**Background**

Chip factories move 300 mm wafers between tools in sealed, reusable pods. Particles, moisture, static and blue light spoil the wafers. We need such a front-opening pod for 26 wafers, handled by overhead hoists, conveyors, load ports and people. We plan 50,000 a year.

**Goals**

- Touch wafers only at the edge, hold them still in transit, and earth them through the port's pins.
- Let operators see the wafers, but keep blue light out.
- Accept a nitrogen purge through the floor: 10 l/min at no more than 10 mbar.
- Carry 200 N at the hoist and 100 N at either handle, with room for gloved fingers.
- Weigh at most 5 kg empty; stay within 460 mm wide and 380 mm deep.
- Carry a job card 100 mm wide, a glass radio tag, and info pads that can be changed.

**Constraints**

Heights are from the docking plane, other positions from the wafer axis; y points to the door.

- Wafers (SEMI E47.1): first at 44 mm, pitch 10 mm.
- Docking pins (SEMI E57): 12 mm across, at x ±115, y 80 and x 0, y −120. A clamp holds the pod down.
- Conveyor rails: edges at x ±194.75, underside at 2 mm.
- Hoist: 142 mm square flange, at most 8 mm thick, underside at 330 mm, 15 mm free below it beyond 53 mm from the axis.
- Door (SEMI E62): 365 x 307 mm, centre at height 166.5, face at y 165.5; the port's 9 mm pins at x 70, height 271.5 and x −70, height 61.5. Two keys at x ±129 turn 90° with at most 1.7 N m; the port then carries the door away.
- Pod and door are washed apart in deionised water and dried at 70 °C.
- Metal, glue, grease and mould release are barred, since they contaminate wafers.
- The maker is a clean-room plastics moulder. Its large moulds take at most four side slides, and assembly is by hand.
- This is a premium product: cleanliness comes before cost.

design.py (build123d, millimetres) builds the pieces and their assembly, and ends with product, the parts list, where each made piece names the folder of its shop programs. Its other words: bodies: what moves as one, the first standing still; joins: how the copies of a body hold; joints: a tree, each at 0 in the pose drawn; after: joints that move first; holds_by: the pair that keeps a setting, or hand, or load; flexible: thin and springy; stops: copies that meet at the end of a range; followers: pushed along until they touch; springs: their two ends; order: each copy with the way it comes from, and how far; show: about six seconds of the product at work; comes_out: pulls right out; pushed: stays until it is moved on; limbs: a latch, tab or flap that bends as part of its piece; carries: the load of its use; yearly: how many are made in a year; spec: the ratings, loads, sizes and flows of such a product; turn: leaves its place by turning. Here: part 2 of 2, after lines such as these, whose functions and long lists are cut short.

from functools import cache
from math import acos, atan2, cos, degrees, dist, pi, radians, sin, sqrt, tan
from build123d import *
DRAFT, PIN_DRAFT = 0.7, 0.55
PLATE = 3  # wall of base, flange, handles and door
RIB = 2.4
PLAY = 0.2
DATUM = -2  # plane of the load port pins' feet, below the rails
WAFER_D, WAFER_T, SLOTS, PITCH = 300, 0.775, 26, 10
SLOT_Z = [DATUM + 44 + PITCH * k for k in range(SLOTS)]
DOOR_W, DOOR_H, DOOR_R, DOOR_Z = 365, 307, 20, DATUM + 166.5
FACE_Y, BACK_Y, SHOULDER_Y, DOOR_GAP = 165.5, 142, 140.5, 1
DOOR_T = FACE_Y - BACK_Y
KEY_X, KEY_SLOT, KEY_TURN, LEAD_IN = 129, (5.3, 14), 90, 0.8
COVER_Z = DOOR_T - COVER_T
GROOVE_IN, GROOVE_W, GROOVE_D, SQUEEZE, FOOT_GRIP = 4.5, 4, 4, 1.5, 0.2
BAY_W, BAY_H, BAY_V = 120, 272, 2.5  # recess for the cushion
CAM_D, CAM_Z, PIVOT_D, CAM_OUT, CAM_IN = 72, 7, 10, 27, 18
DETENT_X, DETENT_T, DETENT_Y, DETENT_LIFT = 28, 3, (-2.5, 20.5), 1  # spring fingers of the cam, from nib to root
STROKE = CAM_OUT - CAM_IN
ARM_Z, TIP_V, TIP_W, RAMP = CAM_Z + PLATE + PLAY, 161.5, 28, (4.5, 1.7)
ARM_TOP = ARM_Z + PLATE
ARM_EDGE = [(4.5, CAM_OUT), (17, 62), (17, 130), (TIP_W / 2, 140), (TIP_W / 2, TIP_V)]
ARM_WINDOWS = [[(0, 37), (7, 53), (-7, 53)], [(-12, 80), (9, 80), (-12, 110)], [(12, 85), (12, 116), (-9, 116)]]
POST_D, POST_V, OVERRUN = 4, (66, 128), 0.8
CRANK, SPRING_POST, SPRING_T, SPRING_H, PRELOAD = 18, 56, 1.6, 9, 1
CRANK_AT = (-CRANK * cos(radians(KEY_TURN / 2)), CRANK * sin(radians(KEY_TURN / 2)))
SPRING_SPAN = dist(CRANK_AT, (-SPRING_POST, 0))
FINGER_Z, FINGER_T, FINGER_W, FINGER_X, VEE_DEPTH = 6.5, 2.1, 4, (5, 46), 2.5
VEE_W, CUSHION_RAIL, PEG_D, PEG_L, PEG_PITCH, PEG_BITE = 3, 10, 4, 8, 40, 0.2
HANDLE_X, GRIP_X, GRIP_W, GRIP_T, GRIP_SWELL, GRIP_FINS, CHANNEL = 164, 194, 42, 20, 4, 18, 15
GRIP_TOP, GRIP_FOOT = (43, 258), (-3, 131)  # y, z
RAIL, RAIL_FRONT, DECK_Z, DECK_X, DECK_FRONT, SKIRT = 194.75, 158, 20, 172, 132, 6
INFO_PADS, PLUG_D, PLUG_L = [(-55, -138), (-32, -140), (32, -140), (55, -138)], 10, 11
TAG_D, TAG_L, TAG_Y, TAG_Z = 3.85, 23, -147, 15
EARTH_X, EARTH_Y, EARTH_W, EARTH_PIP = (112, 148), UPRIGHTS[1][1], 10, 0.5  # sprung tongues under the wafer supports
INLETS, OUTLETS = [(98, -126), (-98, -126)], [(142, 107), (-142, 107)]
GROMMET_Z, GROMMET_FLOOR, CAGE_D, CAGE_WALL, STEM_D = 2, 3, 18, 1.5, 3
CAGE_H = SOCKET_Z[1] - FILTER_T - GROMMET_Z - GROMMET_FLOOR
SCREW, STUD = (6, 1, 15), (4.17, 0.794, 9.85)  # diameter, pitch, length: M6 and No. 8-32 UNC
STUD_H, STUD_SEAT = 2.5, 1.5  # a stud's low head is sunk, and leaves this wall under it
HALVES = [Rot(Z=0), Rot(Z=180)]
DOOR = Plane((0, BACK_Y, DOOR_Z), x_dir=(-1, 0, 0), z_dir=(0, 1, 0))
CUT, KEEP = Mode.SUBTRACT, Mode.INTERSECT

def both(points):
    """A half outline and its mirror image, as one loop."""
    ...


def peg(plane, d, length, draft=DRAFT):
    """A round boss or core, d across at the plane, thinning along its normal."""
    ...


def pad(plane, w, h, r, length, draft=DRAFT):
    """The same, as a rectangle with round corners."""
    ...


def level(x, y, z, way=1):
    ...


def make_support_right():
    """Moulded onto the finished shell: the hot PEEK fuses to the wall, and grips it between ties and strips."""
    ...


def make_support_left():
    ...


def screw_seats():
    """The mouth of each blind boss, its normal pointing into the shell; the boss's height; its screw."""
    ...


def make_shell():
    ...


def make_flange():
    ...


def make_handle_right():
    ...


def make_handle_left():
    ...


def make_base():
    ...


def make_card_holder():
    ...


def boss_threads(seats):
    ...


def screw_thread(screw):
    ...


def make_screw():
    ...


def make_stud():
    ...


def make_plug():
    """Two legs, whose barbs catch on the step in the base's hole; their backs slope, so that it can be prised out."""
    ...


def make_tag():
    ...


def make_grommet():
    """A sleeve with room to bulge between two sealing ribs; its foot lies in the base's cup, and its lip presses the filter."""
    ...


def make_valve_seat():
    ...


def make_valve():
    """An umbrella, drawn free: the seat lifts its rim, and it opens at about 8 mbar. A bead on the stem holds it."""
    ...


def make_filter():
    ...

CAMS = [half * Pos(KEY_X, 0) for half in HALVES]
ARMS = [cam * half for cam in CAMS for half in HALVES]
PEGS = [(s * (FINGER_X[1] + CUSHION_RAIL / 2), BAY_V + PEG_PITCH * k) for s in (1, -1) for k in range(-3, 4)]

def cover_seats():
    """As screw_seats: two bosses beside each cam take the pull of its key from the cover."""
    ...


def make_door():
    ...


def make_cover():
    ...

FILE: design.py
def make_cam():
    """Each slot is an arc that ends square to the arm's travel when latched, so no push on the arm turns the cam."""
    hub, (nib, root) = COVER_Z - PLAY - CAM_Z, DETENT_Y
    with BuildPart() as part:
        with BuildSketch():
            Circle(CAM_D / 2)
            with BuildLine(mode=Mode.PRIVATE):
                track = TangentArc((0, CAM_OUT), (CAM_IN, 0), tangent=(1, 0))
            for turn in (0, 180):
                SlotArc(track, POST_D + PLAY, rotation=turn, mode=CUT)
            Rectangle(2 * DETENT_X + DETENT_T, CAM_D, mode=KEEP)
            inner, tip = DETENT_T / 2 - DETENT_X, nib - DETENT_T / 2 - 0.5
            with Locations(HALVES):  # frees each detent finger
                Polygon((inner, root), (inner + 1.5, root), (inner + 1.5, -CAM_D), (-CAM_D, -CAM_D), (-CAM_D, tip), (inner, tip), align=None, mode=CUT)
        extrude(amount=PLATE)
        add([peg(level(-DETENT_X, nib, 0, -1), DETENT_T - 0.02, PLATE, 0).moved(half) for half in HALVES])
        add(pad(Plane.XY, KEY_SLOT[0] + 5, KEY_SLOT[1] + 5, 3, hub))
        add(pad(level(0, 0, PLATE), *KEY_SLOT, 0.3, hub, -DRAFT), mode=CUT)
        add(peg(level(*CRANK_AT, 0), POST_D + 0.05, hub, PIN_DRAFT))
        down, sleeve = level(0, 0, 0, -1), CAM_Z - PLATE - PLAY
        add(peg(down, PIVOT_D + 5, sleeve) - peg(down, PIVOT_D + PLAY, sleeve, -DRAFT))
    return part.part


def make_arm():
    """Drawn latched, with the cam's axis at its origin."""
    with BuildPart() as part:
        with BuildSketch():
            Polygon(*both(ARM_EDGE), align=None)
            with Locations((0, CAM_OUT)):
                Circle(ARM_EDGE[0][0])
            for window in ARM_WINDOWS:
                Polygon(*window, align=None, mode=CUT)
            with Locations([(0, v + STROKE / 2) for v in POST_V]):
                SlotCenterToCenter(STROKE + 2 * OVERRUN, POST_D + PLAY, rotation=90, mode=CUT)
        extrude(amount=PLATE)
        chamfer(part.edges().group_by(Axis.Y)[-1].sort_by(Axis.Z)[-1], *RAMP, reference=part.faces().sort_by(Axis.Z)[-1])  # draws the door home
        add(peg(level(0, CAM_OUT, 0, -1), POST_D, PLATE + PLAY, 0))
    return part.part


def make_spring():
    """A bow from the post (the origin) to the cam's crank, a little longer than their distance."""
    span, eye = SPRING_SPAN + 2 * PRELOAD, POST_D + PLAY
    middle = level(SPRING_SPAN / 2, 0, 0)
    with BuildPart() as part:
        add(peg(middle, span + SPRING_T, SPRING_H))
        add(peg(middle, span - SPRING_T, SPRING_H, -DRAFT), mode=CUT)
        split(bisect_by=Plane.XZ, keep=Keep.BOTTOM)
        ends, bush = (-PRELOAD, SPRING_SPAN + PRELOAD), ARM_Z - PLATE
        add([peg(level(x, 0, 0), eye + 3.4, SPRING_H + 1.6) for x in ends])
        add(peg(level(ends[0], 0, 0, -1), eye + 3.4, bush))
        add([peg(level(x, 0, 0, way), eye, SPRING_H + 1.6, -PIN_DRAFT) for x in ends for way in (1, -1)], mode=CUT)
    return part.part


def make_cushion():
    """Two rails, and for each wafer two fingers that end in a V."""
    (tip, root), rail = FINGER_X, CUSHION_RAIL
    with BuildPart() as finger:
        with BuildSketch(Plane.YZ):
            Polygon(*both([(0.01, -VEE_DEPTH), (3.2, -2 * VEE_DEPTH), (4, -2 * VEE_DEPTH + 0.8), (FINGER_W / 2, -0.5), (FINGER_W / 2, FINGER_T)]), align=None)
        extrude(amount=VEE_W)
        Box(root - tip, FINGER_W, FINGER_T, align=(Align.MIN, Align.CENTER, Align.MIN))
    with BuildPart() as part:
        with BuildSketch(), Locations((0, BAY_V)):
            RectangleRounded(2 * (root + rail), BAY_H - 3, 3)
            Rectangle(2 * root, BAY_H - 13, mode=CUT)
        extrude(amount=RIB)
        with Locations([Pos(0, z + WAFER_T / 2 - DOOR_Z) * half * Pos(tip, 0) for z in SLOT_Z for half in HALVES]):
            add(finger.part)
        with BuildSketch(Plane.XY.offset(RIB)), Locations(PEGS):  # the corners bite into round sockets
            RegularPolygon((PEG_D + PEG_BITE) / 2, 6)
        extrude(amount=PEG_L)
        chamfer(part.edges().group_by(Axis.Z)[-1], 0.4)
    return part.part


def make_gasket():
    """A foot that grips in the groove, and a thin lip, drawn free, that bends outward on the frame's shoulder."""
    reach = BACK_Y - SHOULDER_Y + SQUEEZE
    with BuildPart() as part:
        with BuildSketch(Plane.XZ), Locations((DOOR_W / 2 - GROOVE_IN, 0)):
            Polygon((FOOT_GRIP, GROOVE_D), (-GROOVE_W - FOOT_GRIP, GROOVE_D), (-GROOVE_W - FOOT_GRIP, 2), (-1.7, 0), (2, -reach), (3, -reach), (FOOT_GRIP, -0.1), align=None)
        with BuildSketch(mode=Mode.PRIVATE) as outline:
            RectangleRounded(DOOR_W, DOOR_H, DOOR_R)
        sweep(path=outline.wire())
    return part.part


if __name__ == "__main__":
    door = DOOR.location
    screw, stud, plug, grommet, seat, valve, membrane = make_screw(), make_stud(), make_plug(), make_grommet(), make_valve_seat(), make_valve(), make_filter()
    cam, arm, spring = make_cam(), make_arm(), make_spring()
    ports = [Pos(x, y, GROMMET_Z) for x, y in INLETS + OUTLETS]
    valves = [port * Pos(0, 0, GROMMET_FLOOR + CAGE_H / 2) for port in ports]
    chord = Pos(-SPRING_POST, 0, ARM_Z) * Rot(Z=degrees(atan2(CRANK_AT[1], CRANK_AT[0] + SPRING_POST)))
    assembly = Compound(children=[
        make_shell(),  # Shell-1
        make_support_right(),  # Right wafer support-1
        make_support_left(),  # Left wafer support-1
        make_flange(),  # Hoist flange-1
        make_handle_right(),  # Right handle-1
        make_handle_left(),  # Left handle-1
        make_base(),  # Base plate-1
        make_card_holder(),  # Card holder-1
        *[mouth.offset(-PLATE).location * Rot(X=180) * screw for mouth, _, _ in screw_seats()[:-2]],  # Screw
        *[mouth.offset(-STUD_SEAT).location * Rot(X=180) * stud for mouth, _, _ in screw_seats()[-2:]],  # Stud
        *[Pos(*at) * plug for at in INFO_PADS[::2]],  # Info plug
        Pos(0, TAG_Y, TAG_Z + TAG_D / 2) * make_tag(),  # Radio tag-1
        *[port * grommet for port in ports],  # Grommet
        *[place * seat for place in valves],  # Valve seat
        *[place * valve for place in valves[:len(INLETS)]],  # Umbrella valve
        *[port * Pos(0, 0, GROMMET_FLOOR + CAGE_H) * membrane for port in ports],  # Filter
        door * make_door(),  # Door housing-1
        door * make_cover(),  # Door cover-1
        *[door * mouth.offset(-STUD_SEAT).location * Rot(X=180) * stud for mouth, _, _ in cover_seats()],  # Stud
        door * make_gasket(),  # Gasket-1
        door * Pos(0, 0, FINGER_Z) * make_cushion(),  # Wafer cushion-1
        *[door * place * Pos(0, 0, CAM_Z) * cam for place in CAMS],  # Cam
        *[door * place * Pos(0, 0, ARM_Z) * arm for place in ARMS],  # Latch arm
        *[door * place * chord * spring for place in CAMS],  # Latch spring
    ])


def copies(name, first, last):
    return [f"{name}-{k}" for k in range(first, last + 1)]


def on_door(place):
    return list((DOOR.location * place).position)


def box(a, b):
    return [list(map(min, a, b)), list(map(max, a, b))]


AMBER, BLACK = "clear #f06400 plastic", "black plastic"
X, Y, Z = [1, 0, 0], [0, 1, 0], [0, 0, 1]
DOWN, BEHIND = [0, 0, -1], [0, -1, 0]
ARM_WAYS = [1, -1, -1, 1]  # up or down, to latch
DETENTS = [(1, 1), (1, -1), (2, 1), (2, -1)]  # cam, side
product = {
    "name": "300 mm wafer pod (FOUP), 26 slots",
    "yearly": 50000,
    "pieces": {
        "Shell": {"folder": "shell", "material": "PC", "finish": AMBER, "threads": boss_threads(screw_seats())},
        "Right wafer support": {"folder": "support_right", "material": "PEEK ESD", "finish": BLACK},
        "Left wafer support": {"folder": "support_left", "material": "PEEK ESD", "finish": BLACK},
        "Hoist flange": {"folder": "flange", "material": "PC ESD", "finish": BLACK},
        "Right handle": {"folder": "handle_right", "material": "PC ESD", "finish": BLACK},
        "Left handle": {"folder": "handle_left", "material": "PC ESD", "finish": BLACK},
        "Base plate": {"folder": "base", "material": "PC ESD", "finish": BLACK},
        "Card holder": {"folder": "card_holder", "material": "PC", "finish": "white plastic"},
        "Screw": {"folder": "screw", "material": "PEI", "finish": "#c8500f plastic", "threads": screw_thread(SCREW)},
        "Stud": {"folder": "stud", "material": "PEI", "finish": "#c8500f plastic", "threads": screw_thread(STUD)},
        "Info plug": {"folder": "plug", "material": "PC", "finish": BLACK},
        "Radio tag": {"bought": "RFID glass transponder 134.2 kHz, 3.85 x 23", "material": "glass", "finish": "clear", "grams": 0.6},
        "Grommet": {"folder": "grommet", "material": "rubber FKM", "finish": "black rubber"},
        "Valve seat": {"folder": "valve_seat", "material": "PC", "finish": "white plastic"},
        "Umbrella valve": {"folder": "valve", "material": "rubber FKM", "finish": "black rubber"},
        "Filter": {"bought": "ePTFE gas filter disc, class H13, 23.4 x 0.5", "material": "PTFE", "finish": "white plastic", "grams": 0.2},
        "Door housing": {"folder": "door", "material": "PC", "finish": AMBER, "threads": boss_threads(cover_seats())},
        "Door cover": {"folder": "cover", "material": "PC ESD", "finish": BLACK},
        "Gasket": {"folder": "gasket", "material": "TPE", "finish": "grey rubber"},
        "Wafer cushion": {"folder": "cushion", "material": "PEEK ESD", "finish": BLACK},
        "Cam": {"folder": "cam", "material": "PC ESD", "finish": BLACK},
        "Latch arm": {"folder": "arm", "material": "PEEK ESD", "finish": BLACK},
        "Latch spring": {"folder": "spring", "material": "PEEK", "finish": "beige plastic", "flexible": True},
    },
    "bodies": {
        "pod": ["Shell-1"],
        "door": ["Door housing-1", "Door cover-1", "Gasket-1", "Wafer cushion-1", *copies("Latch spring", 1, 2), *copies("Stud", 3, 6)],
        **{f"cam {k}": [f"Cam-{k}"] for k in (1, 2)},
        **{f"arm {k}": [f"Latch arm-{k}"] for k in (1, 2, 3, 4)},
    },
    "joins": [
        ["Shell-1", "Right wafer support-1", "overmould"], ["Shell-1", "Left wafer support-1", "overmould"],
        *[[plug, "Base plate-1", "snap"] for plug in copies("Info plug", 1, 2)],
        *[join for k in (1, 2, 3, 4) for join in ([f"Grommet-{k}", "Shell-1", "press"], [f"Valve seat-{k}", f"Grommet-{k}", "press"])],
        *[[f"Umbrella valve-{k}", f"Valve seat-{k}", "snap"] for k in (1, 2)],
        ["Door cover-1", "Door housing-1", "snap"], ["Gasket-1", "Door housing-1", "press"], ["Wafer cushion-1", "Door housing-1", "press"],
    ],
    "joints": [
        # Out of the frame, the door hangs on the load port's keys and pins
        {"name": "door", "type": "slide", "on": "pod", "moves": "door", "at": on_door(Pos()), "axis": Y, "range": [0, 120], "comes_out": True, "after": {"key 1": KEY_TURN, "key 2": KEY_TURN}},
        *[{"name": f"key {k}", "type": "hinge", "on": "door", "moves": f"cam {k}", "at": on_door(cam * Pos(0, 0, CAM_Z)), "axis": Y, "range": [0, KEY_TURN], "holds_by": [f"Latch spring-{k}", f"Cam-{k}"]} for k, cam in enumerate(CAMS, 1)],
        *[{"name": f"latch {k}", "type": "slide", "on": "door", "moves": f"arm {k}", "at": on_door(arm * Pos(0, POST_V[0], ARM_Z)), "axis": [0, 0, -way], "range": [0, STROKE]} for k, (arm, way) in enumerate(zip(ARMS, ARM_WAYS), 1)],
    ],
    "limbs": [
        *[{"name": f"earth tongue {k}", "of": "Base plate-1", "box": box((s * EARTH_X[0], EARTH_Y - EARTH_W / 2 - 1, DECK_Z - PLATE - 1), (s * EARTH_X[1], EARTH_Y + EARTH_W / 2 + 1, DECK_Z + 1)),
           "at": [s * EARTH_X[0], EARTH_Y, DECK_Z - PLATE / 2], "axis": [0, s, 0], "range": [0, 2]} for k, s in enumerate((1, -1), 1)],
        *[{"name": f"detent {k}", "of": f"Cam-{n}", "box": box((-s * (DETENT_X + 2), s * (DETENT_Y[0] - 3), -PLATE - 1), (-s * (DETENT_X - 2), s * (DETENT_Y[1] - 0.1), PLATE + 1)),
           "at": on_door(CAMS[n - 1] * Pos(-s * DETENT_X, s * DETENT_Y[1], CAM_Z + PLATE / 2)), "axis": BEHIND, "range": [0, 2.8]} for k, (n, s) in enumerate(DETENTS, 1)],
    ],
    "followers": [
        *[{"joint": f"latch {k}", "between": [f"Latch arm-{k}", f"Cam-{(k + 1) // 2}"], "pushed": True} for k in (1, 2, 3, 4)],
        *[{"joint": f"detent {k}", "between": [f"detent {k}", "Door housing-1"], "toward": -1} for k in (1, 2, 3, 4)],
    ],
    "stops": [
        {"joint": "door", "at": 0, "between": ["Gasket-1", "Shell-1"]},  # a soft stop: the housing meets the shoulder 1.5 further in
        *[{"joint": f"key {k}", "at": 0, "between": [f"Cam-{k}", f"Latch arm-{2 * k}"]} for k in (1, 2)],  # the slots' other ends stop the same pins at 90
    ],
    "springs": [{"copy": f"Latch spring-{k}", "from": ["door", on_door(cam * Pos(-SPRING_POST, 0, ARM_TOP))], "to": [f"cam {k}", on_door(cam * Pos(*CRANK_AT, ARM_TOP))]} for k, cam in enumerate(CAMS, 1)],
    "order": [
        {"group": "door", "steps": [
            {"put": ["Door housing-1"]},
            {"put": ["Gasket-1"], "from": BEHIND, "travel": 15},
            {"put": ["Wafer cushion-1"], "from": BEHIND, "travel": 30},
            {"put": copies("Cam", 1, 2), "from": Y, "travel": 30},
            {"put": copies("Latch spring", 1, 2), "from": Y, "travel": 30},
        ]},
        *[{"group": f"port {k}", "steps": [
            {"put": [f"Valve seat-{k}"]},
            *([{"put": [f"Umbrella valve-{k}"], "from": Z, "travel": 15}] if k <= len(INLETS) else []),
            {"put": [f"Grommet-{k}"], "from": DOWN, "travel": 20},
            {"put": [f"Filter-{k}"], "from": Z, "travel": 5},
        ]} for k in (1, 2, 3, 4)],
        {"group": "base", "steps": [
            {"put": ["Base plate-1"]},
            {"put": copies("Info plug", 1, 2), "from": DOWN, "travel": 15},
            {"put": ["Radio tag-1"], "from": Z, "travel": 10},
        ]},
        {"group": "box", "steps": [
            {"put": ["Shell-1"]},
            {"put": ["Right wafer support-1", "Left wafer support-1"], "from": Y, "travel": 260},  # moulded on
            *[{"put": [f"@port {k}"], "from": DOWN, "travel": 25} for k in (1, 2, 3, 4)],
            {"put": ["@base"], "from": DOWN, "travel": 30},
            {"put": copies("Screw", 5, 10), "from": DOWN, "travel": 25},
            {"put": ["Right handle-1"], "from": [1, 0.4, 0.1], "travel": 160},
            {"put": copies("Screw", 11, 12), "from": X, "travel": 50},
            {"put": ["Left handle-1"], "from": [-1, 0.4, 0.1], "travel": 160},
            {"put": copies("Screw", 13, 14), "from": [-1, 0, 0], "travel": 50},
            {"put": ["Hoist flange-1"], "from": Z, "travel": 30},
            {"put": copies("Screw", 1, 4), "from": Z, "travel": 35},
            {"put": ["Card holder-1"], "path": [[0, 0, 4], [0, -30, 0]]},
            {"put": copies("Stud", 1, 2), "from": BEHIND, "travel": 25},
        ]},
        {"put": ["@box"]},
        # A maker finishes the door unlatched on the bench; drawn latched, it takes its arms and cover in the frame
        {"put": ["@door"], "from": Y, "travel": 40},
        *[{"put": [f"Latch arm-{k}"], "turn": {"at": on_door(arm * Pos(0, DOOR_H / 2 + DOOR_GAP, ARM_TOP)), "axis": [way, 0, 0], "angle": 2}, "path": [[0, 0.3, -8 * way], [0, 30, 0]]} for k, (arm, way) in enumerate(zip(ARMS, ARM_WAYS), 1)],
        {"put": ["Door cover-1"], "from": Y, "travel": 30},
        {"put": copies("Stud", 3, 6), "from": Y, "travel": 25},
    ],
    "show": [
        {"move": {"key 1": KEY_TURN, "key 2": KEY_TURN}, "seconds": 1.2},
        {"move": {"door": 120}, "seconds": 1.8},
        {"move": {"door": 0}, "seconds": 1.8},
        {"move": {"key 1": 0, "key 2": 0}, "seconds": 1.2},
    ],
    "carries": [{"on": ["Right wafer support-1", "Left wafer support-1"], "newtons": 33}],
    "spec": {
        "loads": [{"on": "Hoist flange-1", "newtons": 220, "way": Z}, {"on": "Right handle-1", "newtons": 110, "way": Z, "at": [GRIP_X, *GRIP_TOP]}, {"joint": "key 1", "newton_metres": 1.7}],
        "work": [{"drive": "key 1", "by": "motor", "out": "latch 1", "travel": STROKE, "newtons": 30, "rated": 1700}],
        "size": [416, 344.5, 335], "wafer": WAFER_D, "range_c": [20, 70],
        "grams": 4200,
        "mates": [["Base plate-1", "FOUP base", [0, 0, DATUM], DOWN], ["Door cover-1", "FOUP door", on_door(Pos(0, 0, DOOR_T)), Y], ["Right wafer support-1", "wafer slots 300", [0, 0, SLOT_Z[SLOTS // 2] + WAFER_T], Z]],
    },
}
